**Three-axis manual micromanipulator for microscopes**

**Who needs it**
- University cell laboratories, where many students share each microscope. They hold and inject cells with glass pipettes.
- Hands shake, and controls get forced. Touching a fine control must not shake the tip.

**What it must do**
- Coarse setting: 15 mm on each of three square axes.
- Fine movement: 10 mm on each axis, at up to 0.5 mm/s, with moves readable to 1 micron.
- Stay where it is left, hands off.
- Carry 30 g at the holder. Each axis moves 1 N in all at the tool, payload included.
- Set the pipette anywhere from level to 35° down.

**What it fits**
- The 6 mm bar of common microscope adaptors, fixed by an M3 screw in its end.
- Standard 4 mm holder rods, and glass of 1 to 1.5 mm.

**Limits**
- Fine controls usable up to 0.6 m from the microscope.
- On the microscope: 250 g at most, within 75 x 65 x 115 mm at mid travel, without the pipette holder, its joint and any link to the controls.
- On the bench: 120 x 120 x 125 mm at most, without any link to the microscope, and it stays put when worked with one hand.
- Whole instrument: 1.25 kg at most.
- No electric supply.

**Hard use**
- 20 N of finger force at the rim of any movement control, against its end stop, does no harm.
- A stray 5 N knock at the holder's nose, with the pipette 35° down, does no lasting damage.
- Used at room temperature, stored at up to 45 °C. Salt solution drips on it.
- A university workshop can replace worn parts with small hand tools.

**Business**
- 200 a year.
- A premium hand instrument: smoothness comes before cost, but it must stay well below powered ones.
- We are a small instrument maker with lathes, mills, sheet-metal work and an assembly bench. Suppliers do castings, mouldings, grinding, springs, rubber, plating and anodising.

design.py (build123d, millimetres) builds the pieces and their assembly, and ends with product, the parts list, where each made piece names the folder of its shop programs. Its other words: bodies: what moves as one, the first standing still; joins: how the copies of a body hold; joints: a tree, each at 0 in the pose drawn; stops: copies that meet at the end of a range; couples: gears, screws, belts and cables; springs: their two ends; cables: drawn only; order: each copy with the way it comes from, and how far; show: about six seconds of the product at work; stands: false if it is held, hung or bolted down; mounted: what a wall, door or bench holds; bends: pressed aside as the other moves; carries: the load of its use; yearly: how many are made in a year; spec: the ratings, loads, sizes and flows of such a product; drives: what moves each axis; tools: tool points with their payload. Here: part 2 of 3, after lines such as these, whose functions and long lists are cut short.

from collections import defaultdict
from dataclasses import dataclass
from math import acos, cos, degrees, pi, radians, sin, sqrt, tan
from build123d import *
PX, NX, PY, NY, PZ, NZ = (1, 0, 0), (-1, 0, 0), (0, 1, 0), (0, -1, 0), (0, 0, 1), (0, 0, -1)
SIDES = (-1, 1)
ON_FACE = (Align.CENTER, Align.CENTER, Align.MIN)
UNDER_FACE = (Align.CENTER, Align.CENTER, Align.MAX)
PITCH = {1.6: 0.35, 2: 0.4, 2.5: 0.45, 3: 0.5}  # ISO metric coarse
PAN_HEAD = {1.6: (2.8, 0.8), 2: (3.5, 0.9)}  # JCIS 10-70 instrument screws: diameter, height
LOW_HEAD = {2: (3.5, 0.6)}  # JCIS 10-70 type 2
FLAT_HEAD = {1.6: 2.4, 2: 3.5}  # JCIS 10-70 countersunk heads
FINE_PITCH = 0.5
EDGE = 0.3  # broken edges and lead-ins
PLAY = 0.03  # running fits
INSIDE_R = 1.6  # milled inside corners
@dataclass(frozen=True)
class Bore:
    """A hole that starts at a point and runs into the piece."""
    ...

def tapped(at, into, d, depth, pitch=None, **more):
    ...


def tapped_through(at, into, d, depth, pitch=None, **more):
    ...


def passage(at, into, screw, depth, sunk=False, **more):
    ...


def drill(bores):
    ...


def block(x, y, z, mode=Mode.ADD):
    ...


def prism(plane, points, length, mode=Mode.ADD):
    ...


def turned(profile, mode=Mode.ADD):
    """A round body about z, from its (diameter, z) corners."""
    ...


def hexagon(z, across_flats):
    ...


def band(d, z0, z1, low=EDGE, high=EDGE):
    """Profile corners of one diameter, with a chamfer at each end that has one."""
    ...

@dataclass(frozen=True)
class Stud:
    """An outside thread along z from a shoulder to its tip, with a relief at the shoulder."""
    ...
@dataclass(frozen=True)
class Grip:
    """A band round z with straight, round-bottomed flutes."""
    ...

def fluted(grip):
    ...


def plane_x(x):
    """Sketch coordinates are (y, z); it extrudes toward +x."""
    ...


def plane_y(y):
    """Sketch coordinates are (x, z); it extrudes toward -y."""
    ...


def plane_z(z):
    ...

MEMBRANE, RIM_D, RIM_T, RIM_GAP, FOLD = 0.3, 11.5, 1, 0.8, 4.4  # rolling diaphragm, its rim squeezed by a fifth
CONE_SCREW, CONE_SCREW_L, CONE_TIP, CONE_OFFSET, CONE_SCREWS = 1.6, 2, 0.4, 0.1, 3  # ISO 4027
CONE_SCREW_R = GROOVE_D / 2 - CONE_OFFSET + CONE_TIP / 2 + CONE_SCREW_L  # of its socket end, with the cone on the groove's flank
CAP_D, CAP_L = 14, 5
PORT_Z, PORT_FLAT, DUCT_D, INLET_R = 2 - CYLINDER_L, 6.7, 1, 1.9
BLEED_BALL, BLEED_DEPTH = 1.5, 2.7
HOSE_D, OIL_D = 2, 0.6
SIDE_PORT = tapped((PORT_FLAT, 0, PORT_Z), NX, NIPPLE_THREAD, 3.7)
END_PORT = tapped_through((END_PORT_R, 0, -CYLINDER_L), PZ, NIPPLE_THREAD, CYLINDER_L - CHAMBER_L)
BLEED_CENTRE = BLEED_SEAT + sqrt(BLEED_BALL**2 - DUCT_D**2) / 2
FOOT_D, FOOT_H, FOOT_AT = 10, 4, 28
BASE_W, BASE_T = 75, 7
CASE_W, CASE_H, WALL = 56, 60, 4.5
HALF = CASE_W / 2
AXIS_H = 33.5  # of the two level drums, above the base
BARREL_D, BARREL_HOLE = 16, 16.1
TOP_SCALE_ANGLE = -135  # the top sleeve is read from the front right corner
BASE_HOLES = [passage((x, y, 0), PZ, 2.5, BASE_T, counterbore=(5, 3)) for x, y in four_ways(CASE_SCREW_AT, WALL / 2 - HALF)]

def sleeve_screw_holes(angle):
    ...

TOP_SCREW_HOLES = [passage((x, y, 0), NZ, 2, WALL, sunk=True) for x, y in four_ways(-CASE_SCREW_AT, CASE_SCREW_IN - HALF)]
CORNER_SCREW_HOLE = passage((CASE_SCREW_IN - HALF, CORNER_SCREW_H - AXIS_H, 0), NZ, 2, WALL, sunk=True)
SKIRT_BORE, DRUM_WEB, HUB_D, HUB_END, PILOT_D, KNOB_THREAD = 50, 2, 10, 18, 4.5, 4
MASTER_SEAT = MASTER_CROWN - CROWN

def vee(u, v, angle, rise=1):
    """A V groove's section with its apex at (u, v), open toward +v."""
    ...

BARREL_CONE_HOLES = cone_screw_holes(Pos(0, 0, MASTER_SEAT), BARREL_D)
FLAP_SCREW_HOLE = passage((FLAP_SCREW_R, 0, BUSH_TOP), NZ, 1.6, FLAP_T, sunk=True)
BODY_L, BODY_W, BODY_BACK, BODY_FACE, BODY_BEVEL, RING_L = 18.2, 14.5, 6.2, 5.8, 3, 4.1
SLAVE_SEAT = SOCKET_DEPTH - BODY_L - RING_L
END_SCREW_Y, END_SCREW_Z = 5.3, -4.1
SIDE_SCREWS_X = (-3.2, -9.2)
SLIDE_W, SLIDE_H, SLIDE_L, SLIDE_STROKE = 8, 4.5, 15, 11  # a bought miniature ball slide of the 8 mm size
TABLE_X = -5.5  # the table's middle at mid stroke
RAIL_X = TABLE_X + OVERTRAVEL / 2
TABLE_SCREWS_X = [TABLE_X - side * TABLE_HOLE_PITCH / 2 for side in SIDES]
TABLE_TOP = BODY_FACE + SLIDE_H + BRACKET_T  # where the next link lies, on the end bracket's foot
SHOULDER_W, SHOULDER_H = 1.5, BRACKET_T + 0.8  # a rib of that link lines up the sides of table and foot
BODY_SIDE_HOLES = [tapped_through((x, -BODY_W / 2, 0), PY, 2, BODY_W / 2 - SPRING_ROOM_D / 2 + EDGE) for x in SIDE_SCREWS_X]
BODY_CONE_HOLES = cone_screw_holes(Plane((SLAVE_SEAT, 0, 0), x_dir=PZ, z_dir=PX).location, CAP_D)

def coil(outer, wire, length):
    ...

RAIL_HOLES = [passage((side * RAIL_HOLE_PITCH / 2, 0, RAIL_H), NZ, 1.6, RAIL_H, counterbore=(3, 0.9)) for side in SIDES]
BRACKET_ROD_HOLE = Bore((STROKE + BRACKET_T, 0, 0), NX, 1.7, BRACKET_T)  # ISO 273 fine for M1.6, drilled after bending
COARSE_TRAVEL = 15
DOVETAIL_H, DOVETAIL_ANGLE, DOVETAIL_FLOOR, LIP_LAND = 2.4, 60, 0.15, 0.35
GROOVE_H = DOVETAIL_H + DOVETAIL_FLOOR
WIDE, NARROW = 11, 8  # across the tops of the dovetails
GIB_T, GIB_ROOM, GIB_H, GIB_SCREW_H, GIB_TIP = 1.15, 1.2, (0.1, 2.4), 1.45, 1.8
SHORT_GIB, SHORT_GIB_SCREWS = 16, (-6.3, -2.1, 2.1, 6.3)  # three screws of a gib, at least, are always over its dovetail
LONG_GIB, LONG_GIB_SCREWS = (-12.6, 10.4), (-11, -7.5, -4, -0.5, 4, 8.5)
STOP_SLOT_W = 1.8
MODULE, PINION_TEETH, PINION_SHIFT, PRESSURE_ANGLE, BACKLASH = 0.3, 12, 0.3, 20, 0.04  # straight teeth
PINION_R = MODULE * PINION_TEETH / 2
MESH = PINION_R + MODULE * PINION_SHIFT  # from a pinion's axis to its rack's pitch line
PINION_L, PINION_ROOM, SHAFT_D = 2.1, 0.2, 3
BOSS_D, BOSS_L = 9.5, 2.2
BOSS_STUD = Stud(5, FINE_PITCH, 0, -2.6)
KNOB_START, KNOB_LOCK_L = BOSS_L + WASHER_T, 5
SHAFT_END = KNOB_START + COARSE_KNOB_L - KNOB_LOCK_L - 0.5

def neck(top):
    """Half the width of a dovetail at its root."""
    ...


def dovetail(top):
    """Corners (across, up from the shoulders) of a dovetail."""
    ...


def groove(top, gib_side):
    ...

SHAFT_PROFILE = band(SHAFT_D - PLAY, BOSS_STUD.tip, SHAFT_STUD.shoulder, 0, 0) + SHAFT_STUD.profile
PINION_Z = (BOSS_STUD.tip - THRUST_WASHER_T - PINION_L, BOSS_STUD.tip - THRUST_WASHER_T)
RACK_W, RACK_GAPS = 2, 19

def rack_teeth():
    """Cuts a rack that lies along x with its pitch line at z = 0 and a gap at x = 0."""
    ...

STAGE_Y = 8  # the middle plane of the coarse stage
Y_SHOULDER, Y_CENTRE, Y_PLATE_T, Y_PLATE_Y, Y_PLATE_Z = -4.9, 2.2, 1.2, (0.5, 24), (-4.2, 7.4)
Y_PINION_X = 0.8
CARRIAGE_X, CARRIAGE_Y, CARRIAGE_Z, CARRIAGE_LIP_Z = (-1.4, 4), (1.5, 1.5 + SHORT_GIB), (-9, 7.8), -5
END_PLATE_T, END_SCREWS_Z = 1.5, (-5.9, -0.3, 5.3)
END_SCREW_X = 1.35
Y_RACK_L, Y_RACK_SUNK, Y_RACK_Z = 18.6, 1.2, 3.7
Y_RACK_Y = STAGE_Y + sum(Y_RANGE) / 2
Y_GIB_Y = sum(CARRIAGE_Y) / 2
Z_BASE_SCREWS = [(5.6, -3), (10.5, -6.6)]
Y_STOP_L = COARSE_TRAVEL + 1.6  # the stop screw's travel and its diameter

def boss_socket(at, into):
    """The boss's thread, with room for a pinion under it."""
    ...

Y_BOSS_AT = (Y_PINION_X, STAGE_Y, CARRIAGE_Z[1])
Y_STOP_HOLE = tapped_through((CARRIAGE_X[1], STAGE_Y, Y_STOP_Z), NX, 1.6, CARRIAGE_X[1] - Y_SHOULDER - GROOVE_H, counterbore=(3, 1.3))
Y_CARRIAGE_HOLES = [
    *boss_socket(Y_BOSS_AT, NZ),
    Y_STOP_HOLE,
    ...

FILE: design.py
Y_RACK_ROOM_X, Y_RACK_ROOM_Z = Y_PINION_X - MESH + MODULE + PINION_ROOM, (Y_RACK_Z - 1.25, Y_RACK_Z + 1.25)


def make_y_carriage():
    lip = Y_SHOULDER + PLAY
    (left, right), (low, high) = CARRIAGE_X, CARRIAGE_Z
    section = [(lip, CARRIAGE_LIP_Z), (left, CARRIAGE_LIP_Z), (left, low), (right, low), (right, high), (lip, high)]
    length = CARRIAGE_Y[1] - CARRIAGE_Y[0]
    with BuildPart() as part:
        prism(plane_y(CARRIAGE_Y[1]), section, length)
        prism(plane_y(CARRIAGE_Y[1]), [(Y_SHOULDER + w, Y_CENTRE + u) for u, w in groove(NARROW, -1)], length, Mode.SUBTRACT)
        block((Y_SHOULDER, Y_RACK_ROOM_X), CARRIAGE_Y, Y_RACK_ROOM_Z, Mode.SUBTRACT)
        drill(Y_CARRIAGE_HOLES)
    return part.part


END_PLATE_ROOM = 0.2  # its cut edges stand back from the carriage's faces, clear of the rack and the Z base
END_PLATE_X = (Y_RACK_ROOM_X + END_PLATE_ROOM, CARRIAGE_X[1] - END_PLATE_ROOM)
END_PLATE_HOLES = [passage((END_SCREW_X, z, END_PLATE_T), NZ, 1.6, END_PLATE_T) for z in END_SCREWS_Z]


def make_end_plate():
    with BuildPart() as part:
        block(END_PLATE_X, CARRIAGE_Z, (0, END_PLATE_T))
        drill(END_PLATE_HOLES)
    return part.part


# ---------------------------------------------------------------- coarse Z; the origin is on the shoulders' plane, level with the pinion
Z_PLATE_T = 1.6
Z_ORIGIN = (CARRIAGE_X[1] + Z_PLATE_T, STAGE_Y, -2.8)
Z_RANGE = (-8.5, COARSE_TRAVEL - 8.5)
Z_BASE_Y, Z_BASE_Z = (-7.8, 9.4), (-10, 10.5)  # 2 mm of shoulder bear under the slider's lip on the gib's side
Z_PINION_Y, Z_STOP_Y = -1.8, 7.1
Z_MIDDLE = sum(Z_RANGE) / 2
Z_RACK_L, Z_RACK_FOOT, Z_RACK_SCREWS, Z_RACK_SCREW_H = 18, -4.1, (-6.5, 6.5), -2.2
STAGE_W, SLIDER_T, SLIDER_Z, SLIDER_STEP, SLIDER_STEP_Z = 17.6, 5.9, (-17, 10.5), 0.8, -2.6  # 12 mm of dovetail hold it at the lowest
SLIDER_NOTCH = (3.9, 5.5, 5)  # the inner corner of the step at its top rear
FOOT_SCREWS = [(4.4, -7), (3, 7)]  # they draw the X base up to the slider's foot
Z_BOSS_X = DOVETAIL_H + PINION_ROOM - PINION_Z[0]
TIE_SCREW_AT = (2.1, -14.3)
OIL_SCREW_AT = (-2.2, -6.6)

Z_BASE_SCREW_HOLES = [passage((DOVETAIL_H, y - Z_ORIGIN[1], z - Z_ORIGIN[2]), NX, 2, DOVETAIL_H + Z_PLATE_T, sunk=True) for y, z in Z_BASE_SCREWS]
Z_BASE_HOLES = [
    *Z_BASE_SCREW_HOLES,
    *[tapped_through((DOVETAIL_H, Z_PINION_Y + MESH - Z_RACK_SCREW_H, Z_MIDDLE + z), NX, 1.6, DOVETAIL_H + Z_PLATE_T) for z in Z_RACK_SCREWS],
]


def make_z_base():
    with BuildPart() as part:
        block((-Z_PLATE_T, 0), Z_BASE_Y, Z_BASE_Z)
        prism(plane_z(Z_BASE_Z[0]), [(w, u) for u, w in dovetail(WIDE)], Z_BASE_Z[1] - Z_BASE_Z[0])
        with BuildSketch(plane_x(0)), Locations((Z_STOP_Y, Z_MIDDLE)):
            SlotOverall(Y_STOP_L, STOP_SLOT_W, rotation=90)
        extrude(amount=-Z_PLATE_T, mode=Mode.SUBTRACT)
        drill(Z_BASE_HOLES)
    return part.part


Z_RACK_HOLES = [passage((x, RACK_W / 2, Z_RACK_SCREW_H), NY, 1.6, RACK_W, sunk=True) for x in Z_RACK_SCREWS]


def make_z_rack():
    with BuildPart() as part:
        block((-Z_RACK_L / 2, Z_RACK_L / 2), (-RACK_W / 2, RACK_W / 2), (Z_RACK_FOOT, MODULE))
        rack_teeth()
        drill(Z_RACK_HOLES)
    return part.part


Z_BOSS_AT = (Z_BOSS_X, Z_PINION_Y, 0)
Z_STOP_HOLE = tapped_through((SLIDER_T, Z_STOP_Y, 0), NX, 1.6, SLIDER_T)
OIL_HOLE = tapped((SLIDER_T, *OIL_SCREW_AT), NX, 1.6, 2.1)  # a screw plugs the way to the dovetail
OIL_DUCT = Bore(OIL_HOLE.at, NX, 0.8, SLIDER_T - GROOVE_H)
Z_GIB_TIP = -neck(WIDE) - GIB_TIP
Z_GIB_FACES = [-STAGE_W / 2 + SLIDER_STEP * (z > SLIDER_STEP_Z) for z in LONG_GIB_SCREWS]
GREASE_HOLE = Bore((3.9, SLIDER_STEP - STAGE_W / 2, -1.2), PY, 2, STAGE_W / 2 - SLIDER_STEP + Z_PINION_Y)  # leads to the pinion
Z_SLIDER_HOLES = [
    GREASE_HOLE,
    *boss_socket(Z_BOSS_AT, NX),
    Z_STOP_HOLE,
    OIL_HOLE,
    OIL_DUCT,
    *[tapped_through((GIB_SCREW_H, y, z), PY, 1.6, Z_GIB_TIP - y + 0.5) for y, z in zip(Z_GIB_FACES, LONG_GIB_SCREWS)],
    tapped((TIE_SCREW_AT[0], -STAGE_W / 2, TIE_SCREW_AT[1]), PY, 2, 3.7),
    *[tapped((x, y, SLIDER_Z[0]), PZ, 1.6, 4.1) for x, y in FOOT_SCREWS],
]
Z_RACK_ROOM_X = DOVETAIL_H + RACK_W + PINION_ROOM
Z_RACK_ROOM_Y = (Z_PINION_Y + MESH - MODULE - PINION_ROOM, Z_PINION_Y + MESH - Z_RACK_FOOT + PINION_ROOM)


def make_z_slider():
    """Carries its own pinion and knob down the fixed rack."""
    half = STAGE_W / 2
    with BuildPart() as part:
        block((PLAY, SLIDER_T), (-half, half), SLIDER_Z)
        block((0, SLIDER_T), (-half, SLIDER_STEP - half), (SLIDER_STEP_Z, SLIDER_Z[1]), Mode.SUBTRACT)
        x, y, z = SLIDER_NOTCH
        prism(plane_x(x), [(y, z, INSIDE_R), (half, z), (half, SLIDER_Z[1]), (y, SLIDER_Z[1])], SLIDER_T - x, Mode.SUBTRACT)
        with Locations(Plane((SLIDER_T, Z_PINION_Y, 0), z_dir=PX)):
            Cylinder(BOSS_D / 2, Z_BOSS_X - SLIDER_T, align=ON_FACE)
        prism(plane_z(SLIDER_Z[0]), [(w, u) for u, w in groove(WIDE, -1)], SLIDER_Z[1] - SLIDER_Z[0], Mode.SUBTRACT)
        block((0, Z_RACK_ROOM_X), Z_RACK_ROOM_Y, SLIDER_Z, Mode.SUBTRACT)
        drill(Z_SLIDER_HOLES)
    return part.part


# ---------------------------------------------------------------- coarse X; the origin is on the lead screw's axis, at the left end of the base's front
X_ORIGIN = (3.3, STAGE_Y, -23.5)
X_RANGE = (-6.5, COARSE_TRAVEL - 6.5)
X_BASE_L, X_TAIL, X_SHOULDER = 17.5, 3, -4
X_SLIDER_X, X_SLIDER_Y, X_SLIDER_BOTTOM = (-1.5, SHORT_GIB - 1.5), (-7, 8.7), -9.6
Z_FOOT_X = Z_ORIGIN[0] - X_ORIGIN[0]
X_BASE_TOP, X_LEDGE = Z_ORIGIN[2] + SLIDER_Z[0] - X_ORIGIN[2], 0.6  # the ledge bears on the Z slider's face and squares the base
NUT_SLOT_W, NUT_SLOT_TOP, NUT_SLOT_END, NUT_SLOT_R = 5.2, 2.6, X_BASE_L - 3, 1.6
NUT_L, NUT_W, NUT_Z, NUT_FACE, NUT_SEAT_W, NUT_SEAT_R = 3.5, 4.6, (-12.5, 2.3), 5.2, 6.4, 0.8
NUT_SEAT_X = (NUT_FACE - NUT_L - EDGE, NUT_FACE)
X_FLOOR = X_SHOULDER - GROOVE_H
NUT_SCREW_Z = (X_FLOOR + X_SLIDER_BOTTOM) / 2
X_STOP_D, X_STOP_L, X_STOP_WALL = 2, 8, 1  # a screw through the base's rear wall, level with the lead screw, stops the nut
X_STOP_X = NUT_FACE - NUT_L + X_RANGE[0] - X_STOP_D / 2
X_EAR = X_STOP_X - X_STOP_D / 2 - X_STOP_WALL  # where that wall ends
X_GIB_X = X_SLIDER_X[0] + SHORT_GIB / 2
TAB_X, TAB_Y, TAB_SCREWS_Z = (NUT_FACE, NUT_FACE + 6), (-0.8, 5.7), (-11.7, -15.7)  # behind the fine X slide
TIE_T, TIE_X, TIE_Z, TIE_SCREWS_X, TIE_SCREW_Z, TIE_TAB_W = 1.5, (0.6, 17), (-3.1, 3.3), (3.4, 8.8, 14.2), 0.5, 4.6
TIE_TAB_AT = (Z_FOOT_X + TIE_SCREW_AT[0], Z_ORIGIN[2] + TIE_SCREW_AT[1] - X_ORIGIN[2])
LEAD_PITCH, LEAD_COLLAR_D = PITCH[3], 4.4
LEAD_END = -4.5  # the tip stands out of the base, to keep its nut through the whole travel
FINE_Z_ORIGIN = (-12.9, 10.5, -41.3)
TAB_BOTTOM = FINE_Z_ORIGIN[2] - X_ORIGIN[2]

FOOT_SCREW_HOLES = [passage((Z_FOOT_X + x, y, X_SHOULDER), PZ, 1.6, X_BASE_TOP - X_SHOULDER, counterbore=(2.9, 1.2)) for x, y in FOOT_SCREWS]
X_STOP_HOLE = tapped_through((X_STOP_X, STAGE_W / 2, 0), NY, X_STOP_D, (STAGE_W - NUT_SLOT_W) / 2)
X_BASE_HOLES = [
    X_STOP_HOLE,
    tapped_through((X_BASE_L, 0, 0), NX, BOSS_STUD.d, X_BASE_L - NUT_SLOT_END + NUT_SLOT_R, FINE_PITCH),
    *FOOT_SCREW_HOLES,
    *[tapped((x, -STAGE_W / 2, TIE_SCREW_Z), PY, 1.6, 3.1) for x in TIE_SCREWS_X],
]


def make_x_base():
    half, slot, bottom = STAGE_W / 2, NUT_SLOT_W / 2, X_SHOULDER - DOVETAIL_H
    plan = [(-X_TAIL, X_TAIL - half), (0, -half), (X_BASE_L, -half), (X_BASE_L, half), (X_EAR, half), (X_EAR, slot)]
    nut_slot = [(X_EAR, -slot), (NUT_SLOT_END, -slot, NUT_SLOT_R), (NUT_SLOT_END, slot, NUT_SLOT_R), (X_EAR, slot)]
    with BuildPart() as part:
        prism(plane_z(X_SHOULDER), plan, X_BASE_TOP - X_SHOULDER)
        block((Z_FOOT_X + SLIDER_T, X_BASE_L), (-half, half), (X_BASE_TOP, X_BASE_TOP + X_LEDGE))
        prism(plane_x(-X_TAIL), [(u, X_SHOULDER - w) for u, w in dovetail(WIDE)], X_TAIL + X_BASE_L)
        prism(plane_z(bottom), nut_slot, NUT_SLOT_TOP - bottom, Mode.SUBTRACT)
        drill(X_BASE_HOLES)
    return part.part


TIE_BASE_HOLES = [passage((x, TIE_SCREW_Z, TIE_T), NZ, 1.6, TIE_T) for x in TIE_SCREWS_X]
TIE_TAB_HOLE = passage((*TIE_TAB_AT, TIE_T), NZ, 2, TIE_T)


def make_tie_plate():
    """It braces the X base on the foot of the Z slider."""
    left, right, top = TIE_TAB_AT[0] - TIE_TAB_W / 2, TIE_TAB_AT[0] + TIE_TAB_W / 2, TIE_TAB_AT[1] + TIE_TAB_W / 2
    tab = [(right, TIE_Z[1], 0.5), (right, top, 0.8), (left, top, 0.8), (left, TIE_Z[1], 0.5)]
    corners = [(TIE_X[0], TIE_Z[0]), (TIE_X[1], TIE_Z[0]), (TIE_X[1], TIE_Z[1]), *tab, (TIE_X[0], TIE_Z[1])]
    with BuildPart() as part:
        prism(Plane.XY, corners, TIE_T)
        drill([*TIE_BASE_HOLES, TIE_TAB_HOLE])
    return part.part


X_GIB_TIP = neck(WIDE) + GIB_TIP
NUT_SCREW_HOLE = passage((X_SLIDER_X[1], 0, NUT_SCREW_Z), NX, 1.6, X_SLIDER_X[1] - NUT_FACE)
TAB_HOLES = [tapped((sum(TAB_X) / 2, TAB_Y[1], z), NY, 2, 4.2) for z in TAB_SCREWS_Z]
X_SLIDER_HOLES = [
    NUT_SCREW_HOLE,
    *TAB_HOLES,
    *[tapped_through((X_GIB_X + x, X_SLIDER_Y[1], X_SHOULDER - GIB_SCREW_H), NY, 1.6, X_SLIDER_Y[1] - X_GIB_TIP + 0.5) for x in SHORT_GIB_SCREWS],
]


def make_x_slider():
    half, left = NUT_SEAT_W / 2, X_SLIDER_X[0]
    with BuildPart() as part:
        block(X_SLIDER_X, X_SLIDER_Y, (X_SLIDER_BOTTOM, X_SHOULDER - PLAY))
        prism(plane_x(left), [(u, X_SHOULDER - w) for u, w in groove(WIDE, 1)], X_SLIDER_X[1] - left, Mode.SUBTRACT)
        seat = [(NUT_SEAT_X[end], side * half, NUT_SEAT_R) for end, side in ((0, -1), (1, -1), (1, 1), (0, 1))]
        prism(plane_z(X_SLIDER_BOTTOM), seat, X_FLOOR - X_SLIDER_BOTTOM, Mode.SUBTRACT)
        block(TAB_X, TAB_Y, (TAB_BOTTOM, X_SLIDER_BOTTOM))
        drill(X_SLIDER_HOLES)
    return part.part


NUT_HOLES = [tapped_through((NUT_FACE, 0, 0), NX, SHAFT_D, NUT_L), tapped_through((NUT_FACE, 0, NUT_SCREW_Z), NX, 1.6, NUT_L)]


def make_lead_nut():
    """Its heel bears on the slider's tab. Both end stops meet the nut itself, so that the screw's thrust stays off the dovetail."""
    with BuildPart() as part:
        block((NUT_FACE - NUT_L, NUT_FACE), (-NUT_W / 2, NUT_W / 2), NUT_Z)
        drill(NUT_HOLES)
    return part.part


LEAD_STUD = Stud(SHAFT_D, LEAD_PITCH, NUT_FACE + X_RANGE[1] - X_BASE_L, LEAD_END - X_BASE_L)
LEAD_SCREW_PROFILE = LEAD_STUD.profile + band(LEAD_COLLAR_D, LEAD_STUD.shoulder, BOSS_STUD.tip, 0.15, 0.15) + SHAFT_PROFILE


def make_lead_screw():
    """Its collar takes the thrust, and stops the nut."""
    with BuildPart() as part:
        turned(LEAD_SCREW_PROFILE)
    return part.part


# ---------------------------------------------------------------- brackets between the fine slides, each about the end of the slide that it holds
ADAPTER_T, CRANK_T = 2.2, 2.5
FINE_X_ORIGIN = (-8.7, FINE_Z_ORIGIN[1] - TABLE_TOP - ADAPTER_T - BODY_BACK, -40)
FINE_Y_ORIGIN = (20.3, FINE_X_ORIGIN[1] - TABLE_TOP, -53.9)
ROD_NOTCH_R = 3.1  # room for an end bracket
LINK_T, LINK_Y, LINK_LIP = 3, (1.5, 9.7), 2.5  # its lip bears on the back of the fine Z body
LINK_STEP_X = BODY_W / 2 + EDGE  # from here on the arm has its full depth
CLIP_X, CLIP_L, CLIP_W, CLIP_T, CLIP_SCREW_Y = 14.9, 6, 15.6, 4.5, 5.4  # the hoses' clip on the arm's back
CLIP_PITCH, CLIP_SQUEEZE, CLIP_SLANT = 2.6, 0.2, 30  # it slants so that the hoses run straight on into their loops


def from_origin(origin, base, point):
    """A point given about base, as seen from origin."""
    return tuple(b + p - o for o, b, p in zip(origin, base, point))


ARM_FRONT = from_origin(FINE_Z_ORIGIN, X_ORIGIN, (0, TAB_Y[1], 0))[1]
ARM_END, _, ARM_TOP = from_origin(FINE_Z_ORIGIN, X_ORIGIN, (TAB_X[1], 0, X_SLIDER_BOTTOM))
ARM_T = LINK_Y[1] - ARM_FRONT
CLIP_AT = Plane((CLIP_X, LINK_Y[1], (ARM_TOP - LINK_LIP) / 2), x_dir=PZ, z_dir=PY).location * Rot(0, 0, CLIP_SLANT)
CLIP_HOLES = [passage((0, side * CLIP_SCREW_Y, CLIP_T), NZ, 2, CLIP_T) for side in SIDES]
LINK_SCREW_HOLES = [passage((side * END_SCREW_Y, -END_SCREW_Z, LINK_T), NZ, 2, LINK_T) for side in SIDES]
ARM_HOLES = [passage(from_origin(FINE_Z_ORIGIN, X_ORIGIN, (hole.at[0], TAB_Y[1] + ARM_T, hole.at[2])), NY, 2, ARM_T) for hole in TAB_HOLES]
LINK_HOLES = [*LINK_SCREW_HOLES, *ARM_HOLES, *[tapped(tuple((CLIP_AT * Pos(*hole.at[:2])).position), NY, 2, 4.2) for hole in CLIP_HOLES]]


def make_link_bracket():
    """Hangs the fine Z body from the coarse X slider. Its arm is deep, for the tool stands 50 mm in front of it and twists it."""
    half, (front, back) = BODY_W / 2, LINK_Y
    plan = [(-half, front), (LINK_STEP_X, front), (LINK_STEP_X, ARM_FRONT, INSIDE_R), (ARM_END, ARM_FRONT), (ARM_END, back), (-half, back)]
    seat_end = LINK_STEP_X + INSIDE_R
    with BuildPart() as part:
        prism(plane_z(-LINK_LIP), plan, LINK_LIP + ARM_TOP)
        block((-half, LINK_STEP_X), LINK_Y, (LINK_T, ARM_TOP), Mode.SUBTRACT)
        prism(plane_z(-LINK_LIP), [(-half, front), (seat_end, front), (seat_end, BODY_BACK, INSIDE_R), (-half, BODY_BACK)], LINK_LIP, Mode.SUBTRACT)
        Cylinder(ROD_NOTCH_R, LINK_T, align=ON_FACE, mode=Mode.SUBTRACT)
        drill(LINK_HOLES)
    return part.part


CLIP_GROOVES = {"y": -CLIP_PITCH, "x": 0, "z": CLIP_PITCH}
CLIP_HOSE_Z = HOSE_D / 2 - CLIP_SQUEEZE


def make_hose_clip():
    """Saddle with a groove for each hose. Screwed home, it squeezes each by a tenth, and a pull reaches neither unions nor fine slides."""
    with BuildPart() as part:
        with BuildSketch():
            SlotOverall(CLIP_W, CLIP_L, rotation=90)
        extrude(amount=CLIP_T)
        with BuildSketch(plane_x(-CLIP_L / 2)), Locations(*[(y, 0) for y in CLIP_GROOVES.values()]):
            SlotCenterToCenter(2 * CLIP_HOSE_Z, HOSE_D, rotation=90)
        extrude(amount=CLIP_L, mode=Mode.SUBTRACT)
        drill(CLIP_HOLES)
    return part.part


ADAPTER_X, ADAPTER_Y = (-8.6, 12.6), (BODY_BACK, BODY_BACK + ADAPTER_T)
ADAPTER_FLANGE_X, ADAPTER_FLANGE_Y, ADAPTER_FLANGE_Z = -4.8, BODY_BEVEL - BODY_FACE, (BODY_W / 2, BODY_W / 2 + ADAPTER_T)
ADAPTER_FOOT = [(-8.6, -9.4), (-6.4, -11.8), (-1.4, -11.8), (3.4, -7, 2 * INSIDE_R)]
ADAPTER_RELIEF = (2.6, 5.4, 6.6)  # clears the tie plate when the slide is up
ADAPTER_RIB_X, ADAPTER_RIB_Z = FINE_Z_ORIGIN[0] - FINE_X_ORIGIN[0] + SLIDE_W / 2, (-8.5, 0.5)
ADAPTER_TABLE_HOLES = [passage(from_origin(FINE_X_ORIGIN, FINE_Z_ORIGIN, (0, -TABLE_TOP - ADAPTER_T, x)), PY, 2, ADAPTER_T) for x in TABLE_SCREWS_X]
ADAPTER_BODY_HOLES = [passage((-x, 0, ADAPTER_FLANGE_Z[1]), NZ, 2, ADAPTER_T) for x in SIDE_SCREWS_X]
ADAPTER_HOLES = ADAPTER_TABLE_HOLES + ADAPTER_BODY_HOLES


def make_angle_bracket():
    """Carries the fine X body on the fine Z table."""
    plate = [*ADAPTER_FOOT, (ADAPTER_X[1], ADAPTER_FOOT[-1][1]), (ADAPTER_X[1], ADAPTER_FLANGE_Z[1]), (ADAPTER_X[0], ADAPTER_FLANGE_Z[1])]
    with BuildPart() as part:
        prism(plane_y(ADAPTER_Y[1]), plate, ADAPTER_T)
        block((ADAPTER_FLANGE_X, ADAPTER_X[1]), (ADAPTER_FLANGE_Y, ADAPTER_Y[0]), ADAPTER_FLANGE_Z)
        block((ADAPTER_RIB_X, ADAPTER_RIB_X + SHOULDER_W), (ADAPTER_Y[1], ADAPTER_Y[1] + SHOULDER_H), ADAPTER_RIB_Z)
        x, y, z = ADAPTER_RELIEF
        prism(plane_z(z), [(x, y, INSIDE_R), (ADAPTER_X[1], y), (ADAPTER_X[1], ADAPTER_Y[1]), (x, ADAPTER_Y[1])], ADAPTER_FLANGE_Z[1] - z, Mode.SUBTRACT)
        drill(ADAPTER_HOLES)
    return part.part


CRANK_X, CRANK_TOP, CRANK_KNEE, CRANK_HEEL, CRANK_BOTTOM = (-29, -18.6), 21.5, 7.9, -20, -1.5
CRANK_NOTCH_MOUTH = 7.2  # the notch flares with the end bracket's leg
CRANK_TABLE_Y = FINE_X_ORIGIN[2] - FINE_Y_ORIGIN[2]
CRANK_TABLE_HOLES = [passage((FINE_X_ORIGIN[0] - x - FINE_Y_ORIGIN[0], CRANK_TABLE_Y, CRANK_T), NZ, 2, CRANK_T, counterbore=(4, 1.2)) for x in TABLE_SCREWS_X]
CRANK_BODY_HOLES = [passage((side * END_SCREW_Y, -END_SCREW_Z, CRANK_T), NZ, 2, CRANK_T) for side in SIDES]
CRANK_HOLES = CRANK_TABLE_HOLES + CRANK_BODY_HOLES


def make_crank_plate():
    """Carries the fine Y body on the fine X table. It lies flat here, with y up."""
    right, mouth = BODY_W / 2, CRANK_NOTCH_MOUTH / 2
    outside = [(CRANK_X[0], CRANK_TOP), (CRANK_X[0], CRANK_KNEE), (CRANK_HEEL, CRANK_BOTTOM), (right, CRANK_BOTTOM)]
    corners = [*outside, (right, BODY_BACK), (CRANK_X[1], BODY_BACK, INSIDE_R), (CRANK_X[1], CRANK_TOP)]
    with BuildPart() as part:
        prism(Plane.XY, corners, CRANK_T)
        rib = CRANK_TABLE_Y + SLIDE_W / 2
        block(CRANK_X, (rib, rib + SHOULDER_W), (-SHOULDER_H, 0))
        with BuildSketch():
            Polygon((ROD_NOTCH_R, 0), (-ROD_NOTCH_R, 0), (-mouth, CRANK_BOTTOM), (mouth, CRANK_BOTTOM), align=None)
            Circle(ROD_NOTCH_R)
        extrude(amount=CRANK_T, mode=Mode.SUBTRACT)
        drill(CRANK_HOLES)
    return part.part


# ---------------------------------------------------------------- tool clamp, in the fine Y slide's frame
STEM_D = 4  # the standard 4 mm stem and pipette holder rod
VEE_RISE = STEM_D / sqrt(2)  # from a V groove's apex to the axis of a rod in it
TOOL_X, TOOL_TAIL_X, TOOL_W, TOOL_T, TOOL_WALL = (-5.8, 8.7), -10.5, 14.4, 2.9, 1.2
TOOL_POCKET_W, TOOL_POCKET_R, TOOL_CHEEK_Z, TOOL_WALL_Z = 10.6, 1.1, 5.4, 3.6
TOOL_RIB_X = (TOOL_X[0], TABLE_X + SLIDE_L / 2)
TOOL_FACE = TABLE_TOP + TOOL_T
STEM_Z = TOOL_FACE + 0.7
STEM_FLAT, STEM_FLAT_FROM = 1.5, 3  # the strap lies on this flat, so that the stem can't roll
TOOL_SCREW_AT = (1.5, -4)
CROSS_VEE_X = TABLE_SCREWS_X[0]
TOOL_CLAMP_W, TOOL_CLAMP_Y, TOOL_CLAMP_T, TOOL_HEEL_T = 6, (-7.4, 2.2), 1.6, 1
CLAMP_SPRING_D, CLAMP_SPRING_WIRE, CLAMP_SPRING_COILS, CLAMP_SPRING_FREE = 3.3, 0.25, 4, 4.5  # lifts the clamp when it is slack
TOOL_CLAMP_Z = STEM_Z + STEM_FLAT

TOOL_TABLE_HOLES = [passage((x, 0, TOOL_FACE), NZ, 2, TOOL_T, counterbore=(4, 2.2)) for x in TABLE_SCREWS_X]  # the heads lie under the stem
TOOL_PLATE_HOLES = [*TOOL_TABLE_HOLES, tapped_through((*TOOL_SCREW_AT, TOOL_FACE), NZ, 2.5, TOOL_T)]


def make_tool_plate():
    """A shoe round the Y table, with crossed V grooves for the ball joint's stem."""
    half, pocket, wall = TOOL_W / 2, TOOL_POCKET_W / 2, TOOL_X[1] - TOOL_WALL
    apex = STEM_Z - VEE_RISE
    with BuildPart() as part:
        block(TOOL_X, (-half, half), (TOOL_CHEEK_Z, TOOL_FACE))
        block((wall, TOOL_X[1]), (-half, half), (TOOL_WALL_Z, TOOL_FACE))
        block((TOOL_TAIL_X, 0), (-SLIDE_W / 2, SLIDE_W / 2), (TABLE_TOP, TOOL_FACE))
        prism(plane_z(0), [(TOOL_X[0], -pocket), (wall, -pocket, TOOL_POCKET_R), (wall, pocket, TOOL_POCKET_R), (TOOL_X[0], pocket)], TABLE_TOP, Mode.SUBTRACT)
        rib = [(TOOL_RIB_X[0], -half), (TOOL_RIB_X[0], -SLIDE_W / 2), (TOOL_RIB_X[1], -SLIDE_W / 2), (TOOL_RIB_X[1], -pocket, TOOL_POCKET_R), (wall, -pocket), (wall, -half)]
        prism(plane_z(TABLE_TOP - SHOULDER_H), rib, SHOULDER_H)
        prism(plane_x(TOOL_TAIL_X), vee(0, apex, 90, STEM_D), TOOL_X[1] - TOOL_TAIL_X, Mode.SUBTRACT)
        prism(plane_y(half), vee(CROSS_VEE_X, apex, 90, STEM_D), TOOL_W, Mode.SUBTRACT)
        drill(TOOL_PLATE_HOLES)
    return part.part


TOOL_CLAMP_HOLE = passage((0, TOOL_SCREW_AT[1], TOOL_CLAMP_T), NZ, 2.5, TOOL_CLAMP_T)


def make_tool_clamp():
    """A strap that meets the stem's flat first, rocks down on its heel and presses the stem into its groove."""
    x = (-TOOL_CLAMP_W / 2, TOOL_CLAMP_W / 2)
    with BuildPart() as part:
        block(x, TOOL_CLAMP_Y, (0, TOOL_CLAMP_T))
        block(x, (TOOL_CLAMP_Y[0], TOOL_CLAMP_Y[0] + TOOL_HEEL_T), (TOOL_FACE + PLAY - TOOL_CLAMP_Z, 0))
        drill([TOOL_CLAMP_HOLE])
    return part.part


def make_clamp_spring():
    return coil(CLAMP_SPRING_D, CLAMP_SPRING_WIRE, TOOL_CLAMP_Z - TOOL_FACE)


CLAMP_SCREW_STUD = Stud(2.5, PITCH[2.5], 0, -6.5)
CLAMP_SCREW_HEAD = Grip(6, 0, 4.2, 24)
CLAMP_SCREW_PROFILE = CLAMP_SCREW_STUD.profile + CLAMP_SCREW_HEAD.band()


def make_clamp_screw():
    with BuildPart() as part:
        turned(CLAMP_SCREW_PROFILE)
        fluted(CLAMP_SCREW_HEAD)
    return part.part


# ---------------------------------------------------------------- ball joint, about the ball's centre
JOINT_BALL_D, JOINT_NECK_D, JOINT_Y, JOINT_LENGTH = 5.4, 2.2, -34.6, 35
SOCKET_D, SOCKET_AF, SOCKET_Z, SOCKET_FLAT = 10.5, 9, (-6.8, 2), 4.9
SOCKET_TILT, HOLDER_ANGLE = 12, 35
STEM_DROP, STEM_SPIGOT_D, STEM_SPIGOT_L = 4.2, 3, 1.1
SEAT_ANGLE, MOUTH_D, MOUTH_LAND = 30, 4.5, 1.7  # the ball swings 30 degrees from the socket's axis
PAD_Z, PAD_CONE = (-3.9, -2.2), 120
LOCK_STUD = Stud(6, FINE_PITCH, SOCKET_Z[0] - 0.5, PAD_Z[0])
LOCK_HEAD = Grip(SOCKET_D, LOCK_STUD.shoulder - 3.2, LOCK_STUD.shoulder, 44)

SOCKET_THREAD = Bore((0, 0, SOCKET_Z[0]), PZ, LOCK_STUD.d, 4, FINE_PITCH, floor=True, lead=0.2)
SOCKET_PROFILE = band(SOCKET_D, *SOCKET_Z, EDGE, 0.8)
SOCKET_INSIDE = [
    (SOCKET_THREAD.core, SOCKET_Z[0]),
    *[(d, (JOINT_BALL_D - d * cos(radians(SEAT_ANGLE))) / 2 / sin(radians(SEAT_ANGLE))) for d in (SOCKET_THREAD.core, MOUTH_D)],
    (MOUTH_D, MOUTH_LAND),
    (MOUTH_D + 2 * (SOCKET_Z[1] - MOUTH_LAND), SOCKET_Z[1]),
]
STEM_HOLE = Bore((0, SOCKET_FLAT, -STEM_DROP), NY, STEM_SPIGOT_D, STEM_SPIGOT_L, floor=True)


def make_ball_socket():
    with BuildPart() as part:
        turned(SOCKET_PROFILE)
        turned(SOCKET_INSIDE, Mode.SUBTRACT)
        for side in SIDES:
            block((side * SOCKET_AF / 2, side * SOCKET_D), (-SOCKET_D, SOCKET_D), SOCKET_Z, Mode.SUBTRACT)
        block((-SOCKET_D, SOCKET_D), (SOCKET_FLAT, SOCKET_D), SOCKET_Z, Mode.SUBTRACT)
        drill([SOCKET_THREAD, STEM_HOLE])
    return part.part


STEM_L = JOINT_LENGTH - SOCKET_D / 2 - SOCKET_FLAT
STEM_PROFILE = band(STEM_SPIGOT_D - 0.05, 0.1 - STEM_SPIGOT_L, 0, EDGE, 0) + band(STEM_D, 0, STEM_L, 0, EDGE)


def make_joint_stem():
    """Silver-soldered into the socket before both are plated."""
    with BuildPart() as part:
        turned(STEM_PROFILE)
        block((-STEM_D, STEM_D), (STEM_FLAT, STEM_D), (STEM_FLAT_FROM, STEM_L), Mode.SUBTRACT)
    return part.part


PAD_PROFILE = band(JOINT_BALL_D, *PAD_Z, 0.15, 0.15)
PAD_APEX = -JOINT_BALL_D / 2 / sin(radians(PAD_CONE / 2))
PAD_CUP_D = 2 * (PAD_Z[1] - PAD_APEX) * tan(radians(PAD_CONE / 2))


def make_ball_pad():
    with BuildPart() as part:
        turned(PAD_PROFILE)
        turned([(0, PAD_APEX), (PAD_CUP_D, PAD_Z[1])], Mode.SUBTRACT)
    return part.part


LOCK_SCREW_PROFILE = LOCK_HEAD.band() + LOCK_STUD.profile


def make_lock_screw():
    with BuildPart() as part:
        turned(LOCK_SCREW_PROFILE)
        fluted(LOCK_HEAD)
    return part.part


# ---------------------------------------------------------------- rod clamp and pipette holder; the rod lies along x, and z is the ball's neck
BLOCK_X, BLOCK_T, BLOCK_Z = (-7.2, 4), 4, (5, 13.8)
BALL_STUD = Stud(2, PITCH[2], BLOCK_Z[0], BLOCK_Z[0] + 3)
BALL_COLLAR_D, BALL_COLLAR_T = 3.4, 0.7
ROD_Z, ROD_VEE_DEPTH, ROD_X = 11.2, 2.2, (-31, 18.5)
ROD_Y = ROD_VEE_DEPTH - BLOCK_T / 2 - VEE_RISE
ROD_SCREW_AT, LEAF_SCREW_X = (-2.8, 7.4), -5.4
LEAF_T, LEAF_R, LEAF_TOP, LEAF_LIP_Y, LEAF_TAB_X, LEAF_TAB_Y = 0.8, 0.8, 13.4, -2.3, -2.6, 1.8
LEAF_Y = ROD_Y - STEM_D / 2
JAW_L, JAW_W, JAW_H, JAW_TAPER_X, JAW_TIP_H, JAW_TIP_W = 16.5, 6.4, 6, -8.5, 1.2, 2.6
JAW_SCREW_X, PIPETTE_Y, PIPETTE_VEE = -6.4, 2.1, 0.5  # for glass of 1 to 1.5 mm
JAW_WASHER_T = 0.5

NECK_START = sqrt(JOINT_BALL_D**2 - JOINT_NECK_D**2) / 2
NECK_END = BLOCK_Z[0] - BALL_COLLAR_T
BALL_STUD_PROFILE = band(JOINT_NECK_D, NECK_START, NECK_END, 0, 0) + band(BALL_COLLAR_D, NECK_END, BLOCK_Z[0], 0, 0) + BALL_STUD.profile


def make_ball_stud():
    """Thread-locked in the rod block."""
    with BuildPart() as part:
        Sphere(JOINT_BALL_D / 2)
        turned(BALL_STUD_PROFILE)
    return part.part


ROD_BLOCK_HOLES = [
    tapped((0, 0, BLOCK_Z[0]), PZ, BALL_STUD.d, 3.6),
    tapped((LEAF_SCREW_X, 0, BLOCK_Z[0]), PZ, 1.6, 2.8),
    tapped_through((ROD_SCREW_AT[0], -BLOCK_T / 2, ROD_SCREW_AT[1]), PY, 2.5, BLOCK_T),
]

def make_rod_block():
    with BuildPart() as part:
        block(BLOCK_X, (-BLOCK_T / 2, BLOCK_T / 2), BLOCK_Z)
        prism(plane_x(BLOCK_X[0]), [(-v, u) for u, v in vee(ROD_Z, BLOCK_T / 2 - ROD_VEE_DEPTH, 90, STEM_D)], BLOCK_X[1] - BLOCK_X[0], Mode.SUBTRACT)
        drill(ROD_BLOCK_HOLES)
    return part.part


LEAF_CLAMP_HOLE = passage((ROD_SCREW_AT[0], LEAF_Y - LEAF_T, ROD_SCREW_AT[1]), PY, 2.5, LEAF_T)
LEAF_TAB_HOLE = passage((LEAF_SCREW_X, 0, BLOCK_Z[0] - LEAF_T), PZ, 1.6, LEAF_T)


def make_rod_clamp():
    """A bent leaf, screwed under the block; the clamp screw draws it onto the rod."""
    low, outer = BLOCK_Z[0], LEAF_R + LEAF_T
    section = [
        (LEAF_TAB_Y, low), (LEAF_Y, low, LEAF_R), (LEAF_Y, LEAF_TOP, LEAF_R), (LEAF_LIP_Y, LEAF_TOP),
        (LEAF_LIP_Y, LEAF_TOP + LEAF_T), (LEAF_Y - LEAF_T, LEAF_TOP + LEAF_T, outer), (LEAF_Y - LEAF_T, low - LEAF_T, outer), (LEAF_TAB_Y, low - LEAF_T),
    ]
    with BuildPart() as part:
        prism(plane_x(BLOCK_X[0]), section, BLOCK_X[1] - BLOCK_X[0])
        block((LEAF_TAB_X, BLOCK_X[1]), (LEAF_Y - LEAF_T, LEAF_TAB_Y), (low - LEAF_T, low + LEAF_R), Mode.SUBTRACT)
        drill([LEAF_CLAMP_HOLE, LEAF_TAB_HOLE])
    return part.part


JAW_SOCKET = Bore((0, 0, 0), NX, 2.5, 4, blind=True, lead=0.2)  # the rod is cemented in
HOLDER_ROD_PROFILE = band(JAW_SOCKET.d - 0.05, 0.3 - JAW_SOCKET.depth, 0, EDGE, 0) + band(STEM_D, 0, ROD_X[1] - ROD_X[0], 0, EDGE)


def make_holder_rod():
    with BuildPart() as part:
        turned(HOLDER_ROD_PROFILE)
    return part.part


JAW_HOLES = [JAW_SOCKET, tapped_through((JAW_SCREW_X, 0, JAW_H / 2), NZ, 2.5, JAW_H)]


def make_jaw():
    """Acrylic nose of the holder; the pipette lies in the groove along its top."""
    half, top = JAW_W / 2, JAW_H / 2
    with BuildPart() as part:
        prism(plane_z(-top), [(0, -half), (0, half), (-JAW_L, half), (-JAW_L, half - JAW_TIP_W), (JAW_TAPER_X, -half)], JAW_H)
        prism(plane_y(half), [(JAW_TAPER_X, -top), (-JAW_L, top - JAW_TIP_H), (-JAW_L, -top)], JAW_W, Mode.SUBTRACT)
        prism(plane_x(-JAW_L), vee(PIPETTE_Y, top - PIPETTE_VEE, 90), JAW_L, Mode.SUBTRACT)
        drill(JAW_HOLES)
    return part.part


JAW_SCREW_STUD = Stud(2.5, PITCH[2.5], 0, -6.4)
JAW_SCREW_HEAD = Grip(8, 0.8, 2.8, 32)
JAW_SCREW_PROFILE = JAW_SCREW_STUD.profile + band(5, 0, JAW_SCREW_HEAD.low, 0, 0) + JAW_SCREW_HEAD.band(0.2, 0.2)


def make_jaw_screw():
    with BuildPart() as part:
        turned(JAW_SCREW_PROFILE)
        fluted(JAW_SCREW_HEAD)
    return part.part


# ---------------------------------------------------------------- bought parts
CAP_HEAD = {1.6: (3, 1.5), 2.5: (4.5, 2), 3: (5.5, 2.5)}  # ISO 4762: diameter, key
SET_KEY = {1.6: 0.7, 2: 0.9, 3: 1.5}  # ISO 4026


def shank(d, length):
    return band(d, -length, 0, 0.12 * d, 0)


def cross_recess(z, d):
    with Locations((0, 0, z)):
        for angle in (0, 90):
            Box(d, d / 4.5, d / 3, rotation=(0, 0, angle), align=UNDER_FACE, mode=Mode.SUBTRACT)


def hexagon_socket(z, key):
    extrude(hexagon(z, key), 0.7 * key, dir=NZ, mode=Mode.SUBTRACT)


def make_screw(kind, d, length):
    with BuildPart() as part:
        if kind in ("Pan screw", "Stop screw", "Low head screw"):
            head, height = (LOW_HEAD if kind == "Low head screw" else PAN_HEAD)[d]
            turned(shank(d, length) + band(head, 0, height, 0, height / 3))
            cross_recess(height, d)
        elif kind == "Flat screw":
            turned([*shank(d, length)[:-1], (d, (d - FLAT_HEAD[d]) / 2), (FLAT_HEAD[d], 0)])
            cross_recess(0, 0.8 * d)
        elif kind == "Cap screw":
            turned(shank(d, length) + band(CAP_HEAD[d][0], 0, d, 0, d / 10))
            hexagon_socket(d, CAP_HEAD[d][1])
        else:
            cone = band(d, -length, 0, (d - CONE_TIP) / 2, 0)
            turned(cone if kind == "Cone screw" else shank(d, length))
            hexagon_socket(0, SET_KEY[d])
    return part.part


def make_ball(d):
    with BuildPart() as part:
        Sphere(d / 2)
    return part.part


def make_grooved_pin(d, swell, length):
    """Its ends are plain."""
    rise = (swell - d) / 2
    with BuildPart() as part:
        turned(band(d, 0, length, d / 10, d / 10))
        turned(band(swell, length / 3, 2 * length / 3, rise, rise))
    return part.part


def make_washer(bore, outside, thickness):
    with BuildPart() as part:
        Cylinder(outside / 2, thickness, align=ON_FACE)
        Hole(bore / 2)
    return part.part


def make_foot():
    with BuildPart() as part:
        turned(band(FOOT_D, -FOOT_H, 0, 0.7, 0))
    return part.part


# ---------------------------------------------------------------- where everything stands
def frame(origin, x, z):
    return Plane(origin, x_dir=x, z_dir=z).location


def point(place, at=(0, 0, 0)):
    return list((place * Pos(*at)).position)


def way(place, direction):
    return list(Vector(point(place, direction)) - place.position)


AXES = "xyz"
BASE = Pos(0, 0, FOOT_H)
CASE_FLOOR = FOOT_H + BASE_T
FRONT, RIGHT, REAR, LEFT = (Rot(0, 0, 90 * k) * frame((0, -HALF, CASE_FLOOR + AXIS_H), PX, NY) for k in range(4))
TOP = Pos(0, 0, CASE_FLOOR + CASE_H)
MASTER = {"x": RIGHT, "y": FRONT, "z": TOP * Rot(0, 0, TOP_SCALE_ANGLE)}
MASTER_PORT_ANGLE = {"x": -90, "y": -90, "z": 225 - TOP_SCALE_ANGLE}  # each toward the most room for its hose to bend

HEAD_AT, HEAD_YAW = (-111, 42, 120.5), -17  # the drive unit hangs on the microscope's bar, left of the control unit
HEAD = Pos(*HEAD_AT) * Rot(0, 0, HEAD_YAW)
STAGE_Z, STAGE_X = HEAD * Pos(*Z_ORIGIN), HEAD * Pos(*X_ORIGIN)
SHAFT = {"x": STAGE_X * frame((X_BASE_L, 0, 0), PY, PX), "y": HEAD * frame(Y_BOSS_AT, NX, PZ), "z": STAGE_Z * frame(Z_BOSS_AT, PY, PX)}
Y_RACK = HEAD * frame((Y_PINION_X - MESH, Y_RACK_Y, Y_RACK_Z), PY, PX)
Z_RACK = STAGE_Z * frame((DOVETAIL_H + RACK_W / 2, Z_PINION_Y + MESH, Z_MIDDLE), NZ, NY)
PINION_TURN = {"y": -degrees((Y_RACK_Y - STAGE_Y) / PINION_R), "z": degrees(Z_MIDDLE / PINION_R)}  # a tooth stands in the rack's middle gap
X_GIB = STAGE_X * frame((X_GIB_X, neck(WIDE), X_SHOULDER), NX, NZ)
Y_GIB = HEAD * frame((Y_SHOULDER, Y_GIB_Y, Y_CENTRE - neck(NARROW)), NY, PX)
Z_GIB = STAGE_Z * frame((0, -neck(WIDE), 0), PZ, PX)
END_PLATE = HEAD * plane_y(CARRIAGE_Y[0]).location
TIE = STAGE_X * plane_y(-STAGE_W / 2).location

SLAVE = {"x": HEAD * frame(FINE_X_ORIGIN, NX, NY), "y": HEAD * frame(FINE_Y_ORIGIN, NY, NZ), "z": HEAD * frame(FINE_Z_ORIGIN, PZ, NY)}
SLAVE_PORT_ANGLE = {"x": -80, "y": -10, "z": -50}  # each cylinder goes in with its nipple facing away
LINK, ADAPTER = HEAD * Pos(*FINE_Z_ORIGIN), HEAD * Pos(*FINE_X_ORIGIN)
CLIP = LINK * CLIP_AT
CRANK = HEAD * frame(FINE_Y_ORIGIN, PX, NY)


def along_slave(axis, x):
    """On a fine slide's axis at x, with z the way that it extends."""
    return SLAVE[axis] * plane_x(x).location


CELLS = [MASTER[a] * Pos(0, 0, MASTER_SEAT) * Rot(0, 0, MASTER_PORT_ANGLE[a]) for a in AXES] + [along_slave(a, SLAVE_SEAT) * Rot(0, 0, SLAVE_PORT_ANGLE[a]) for a in AXES]
CYLINDERS = [cell * Pos(0, 0, -RIM_GAP) for cell in CELLS]
CYLINDER_NAMES = ["Cylinder-1", "Cylinder-2", "Cylinder-3", "Cylinder-4", "End port cylinder-1", "Cylinder-5"]
PORTS = [END_PORT if name.startswith("End port") else SIDE_PORT for name in CYLINDER_NAMES]
NIPPLES = [cylinder * port.seat for cylinder, port in zip(CYLINDERS, PORTS)]
RAILS = {a: SLAVE[a] * Pos(RAIL_X, 0, BODY_FACE) for a in AXES}

TOOL_CLAMP = SLAVE["y"] * Pos(TOOL_SCREW_AT[0], 0, TOOL_CLAMP_Z)
STEM_AXIS = HEAD * Pos(FINE_Y_ORIGIN[0], JOINT_Y, FINE_Y_ORIGIN[2] - STEM_Z)
SOCKET = STEM_AXIS * Rot(0, -SOCKET_TILT, 0) * Pos(0, 0, STEM_DROP)
HOLDER = SOCKET * Rot(0, SOCKET_TILT - HOLDER_ANGLE, 0)
JAW = HOLDER * Pos(ROD_X[0], ROD_Y, ROD_Z)

SCREWS = defaultdict(list)  # (kind, d, length): the places of its copies
CARRIED = defaultdict(list)  # body: its screws


def screw_name(kind, d, length):
    return f"{kind} M{d:g}x{length:g}"


def fit(body, kind, d, length, places):
    """Enters screws in the lists, and gives the step of assembly that drives them."""
    names = []
    for place in places:
        SCREWS[kind, d, length].append(place)
        names.append(f"{screw_name(kind, d, length)}-{len(SCREWS[kind, d, length])}")
    CARRIED[body] += names
    return {"put": names, "from": way(places[0], PZ), "travel": length + 3}


def seats(place, holes):
    return [place * hole.seat for hole in holes]


def gib_screws(place, screws, length):
    """They take up the slide's play, and are set with thread lock."""
    return [place * frame((x, GIB_TIP + length, GIB_SCREW_H), PX, PY) for x in screws]


def put(names, place=None, direction=None, travel=20):
    step = {"put": [names] if isinstance(names, str) else names}
    return {**step, "from": way(place, direction), "travel": travel} if place else step


def group(name, *steps):
    return {"group": name, "steps": list(steps)}


def number(axis):
    return AXES.index(axis) + 1


def cylinder_steps(k, body):
    """Cylinder k with its bleed valve, built aside."""
    place = CYLINDERS[k - 1]
    return group(
        f"cylinder {k}",
        put(CYLINDER_NAMES[k - 1]),
        put(f"Bleed ball-{k}", place, NX, 6),
        fit(body, "Set screw", 2, 2, [place * frame((-BLEED_CENTRE - BLEED_BALL / 2 - 2, 0, PORT_Z), PZ, NX)]),
    )


def cone_screw_steps(body, place, holes, outside):
    return [fit(body, "Cone screw", CONE_SCREW, CONE_SCREW_L, [seat * Pos(0, 0, CONE_SCREW_R - outside / 2)]) for seat in seats(place, holes)]


def nipple_steps(k):
    return [put(f"{name}-{k}", NIPPLES[k - 1], PZ, 6) for name in ("Hose nipple", "Ferrule", "Hose nut")]


def master_steps(a, plate, plate_place, holes):
    k, place = number(a), MASTER[a]
    return [
        cylinder_steps(k, "frame"),
        group(
            f"master {a}",
            put(f"Master barrel-{k}"),
            put(f"Sleeve-{k}", place, PZ, 12),
            put(f"Spindle bush-{k}", place, PZ, 12),
            put(f"Spindle-{k}", place, NZ, 46),
            fit("frame", "Flat screw", 1.6, 4, seats(place, [FLAP_SCREW_HOLE])),
            put(f"Drum pin-{k}", place, NX, HUB_D),
            put(f"Thrust ball-{k}", place, NZ, 12),
            put(f"Master piston-{k}", place, NZ, 14),
            put(f"Diaphragm-{k}", place, NZ, 10),
            put(f"@cylinder {k}", place, NZ, 6),
            *cone_screw_steps("frame", place, BARREL_CONE_HOLES, BARREL_D),
        ),
        group(
            f"drum plate {a}",
            put(plate),
            put(f"@master {a}", place, PZ, 22),
            fit("frame", "Cap screw", 3, 10, seats(plate_place, holes)),
            *nipple_steps(k),
        ),
    ]


def slave_steps(a, body):
    k, place = number(a), SLAVE[a]
    # The table is run to one end and the other to bare the rail's screws.
    bared = [{f"Table-{k}": way(place, (RAIL_X - TABLE_X - side * SLIDE_STROKE / 2, 0, 0))} for side in SIDES]
    return [
        cylinder_steps(k + 3, body),
        group(f"piston {a}", put(f"Slave piston-{k}"), put(f"Push rod-{k}", place, PX, 10), put(f"Return spring-{k}", place, PX, 24)),
        group(
            f"fine slide {a}",
            put(f"Slave body-{k}"),
            put([f"Rail-{k}", f"Table-{k}"], place, PZ, 5),
            *[{**fit(body, "Pan screw", 1.6, 3, [seat]), "aside": aside} for seat, aside in zip(seats(RAILS[a], RAIL_HOLES), bared)],
            put(f"@piston {a}", place, NX, 30),
            put(f"End bracket-{k}", place, PZ, 14),
            fit(f"fine {a}", "Pan screw", 1.6, 4, seats(place, [BRACKET_ROD_HOLE])),
            put(f"Diaphragm-{k + 3}", place, NX, 10),
            put(f"@cylinder {k + 3}", place, NX, 6),
            *cone_screw_steps(body, place, BODY_CONE_HOLES, CAP_D),
            *nipple_steps(k + 3),
            *([] if a == "x" else [fit(body, "Plug screw", 2, 2, seats(place, BODY_SIDE_HOLES))]),  # they close the spare mounting holes
        ),
    ]


def knob_steps(a, shaft):
    k, place = number(a), SHAFT[a]
    return [
        put(shaft, place, PZ, 26 if a == "x" else 8),
        put(f"Knob boss-{k}", place, PZ, 17),
        put(f"Wave washer-{k}", place, PZ, 12),
        put(f"Coarse knob-{k}", place, PZ, 12),
        fit(f"knob {a}", "Set screw", 3, KNOB_LOCK_L, [place * Pos(0, 0, SHAFT_END + KNOB_LOCK_L)]),
    ]


CONTROL_ORDER = [
    *master_steps("x", "Drum plate-1", RIGHT, sleeve_screw_holes(0)),
    *master_steps("y", "Drum plate-2", FRONT, sleeve_screw_holes(0)),
    *master_steps("z", "Top plate-1", TOP, sleeve_screw_holes(TOP_SCALE_ANGLE)),
    group("rear wall", put("Rear plate-1"), put("Grommet-1", REAR, PZ, 8)),
    group(
        "control unit",
        put("Base plate-1"),
        put([f"Foot-{k}" for k in range(1, 5)], BASE, NZ, 5),
        put("@drum plate y", FRONT, PZ, 25),
        put("@drum plate x", RIGHT, PZ, 25),
        put("@rear wall", REAR, PZ, 15),
        put("Side plate-1", LEFT, PZ, 15),
        fit("frame", "Cap screw", 2.5, 8, seats(BASE, BASE_HOLES)),
        *[fit("frame", "Flat screw", 2, 8, seats(wall, [CORNER_SCREW_HOLE])) for wall in (FRONT, RIGHT, REAR, LEFT)],
        {"put": ["Hose tie-1"], "in_place": "tied"},
        put("@drum plate z", TOP, PZ, 25),
        fit("frame", "Flat screw", 2, 8, seats(TOP, TOP_SCREW_HOLES)),
        *[put(f"{name}-{number(a)}", MASTER[a], PZ, 22) for a in AXES for name in ("Drum", "Centre knob")],
    ),
]
Y_STOP = fit("coarse y", "Pan screw", 1.6, 6, seats(HEAD, [Y_STOP_HOLE]))
Z_STOP = fit("coarse z", "Pan screw", 1.6, 7, seats(STAGE_Z, [Z_STOP_HOLE]))
X_STOP = fit("coarse z", "Stop screw", X_STOP_D, X_STOP_L, seats(STAGE_X, [X_STOP_HOLE]))
HEAD_ORDER = [
    *slave_steps("z", "coarse x"),
    *slave_steps("x", "fine z"),
    *slave_steps("y", "fine x"),
    group(
        "y unit",
        put("@fine slide y"),
        put("Tool plate-1", SLAVE["y"], PZ, 10),
        fit("fine y", "Low head screw", 2, 3.5, seats(SLAVE["y"], TOOL_TABLE_HOLES)),
        put("Crank plate-1", HEAD, PZ, 10),
        fit("fine x", "Pan screw", 2, 6, seats(CRANK, CRANK_BODY_HOLES)),
    ),
    group(
        "fine stack",
        put("@fine slide z"),
        put("Link bracket-1", HEAD, PY, 10),
        fit("coarse x", "Pan screw", 2, 6, seats(LINK, LINK_SCREW_HOLES)),
        put("Angle bracket-1", HEAD, NY, 10),
        fit("fine z", "Pan screw", 2, 5, seats(ADAPTER, ADAPTER_TABLE_HOLES)),
        put("@fine slide x", HEAD, NY, 20),
        fit("fine z", "Pan screw", 2, 5, seats(ADAPTER, ADAPTER_BODY_HOLES)),
    ),
    *[group(f"pinion {a}", put(f"Pinion-{k}"), put(f"Thrust washer-{k}", SHAFT[a], PZ, 16)) for k, a in enumerate("yz", 1)],
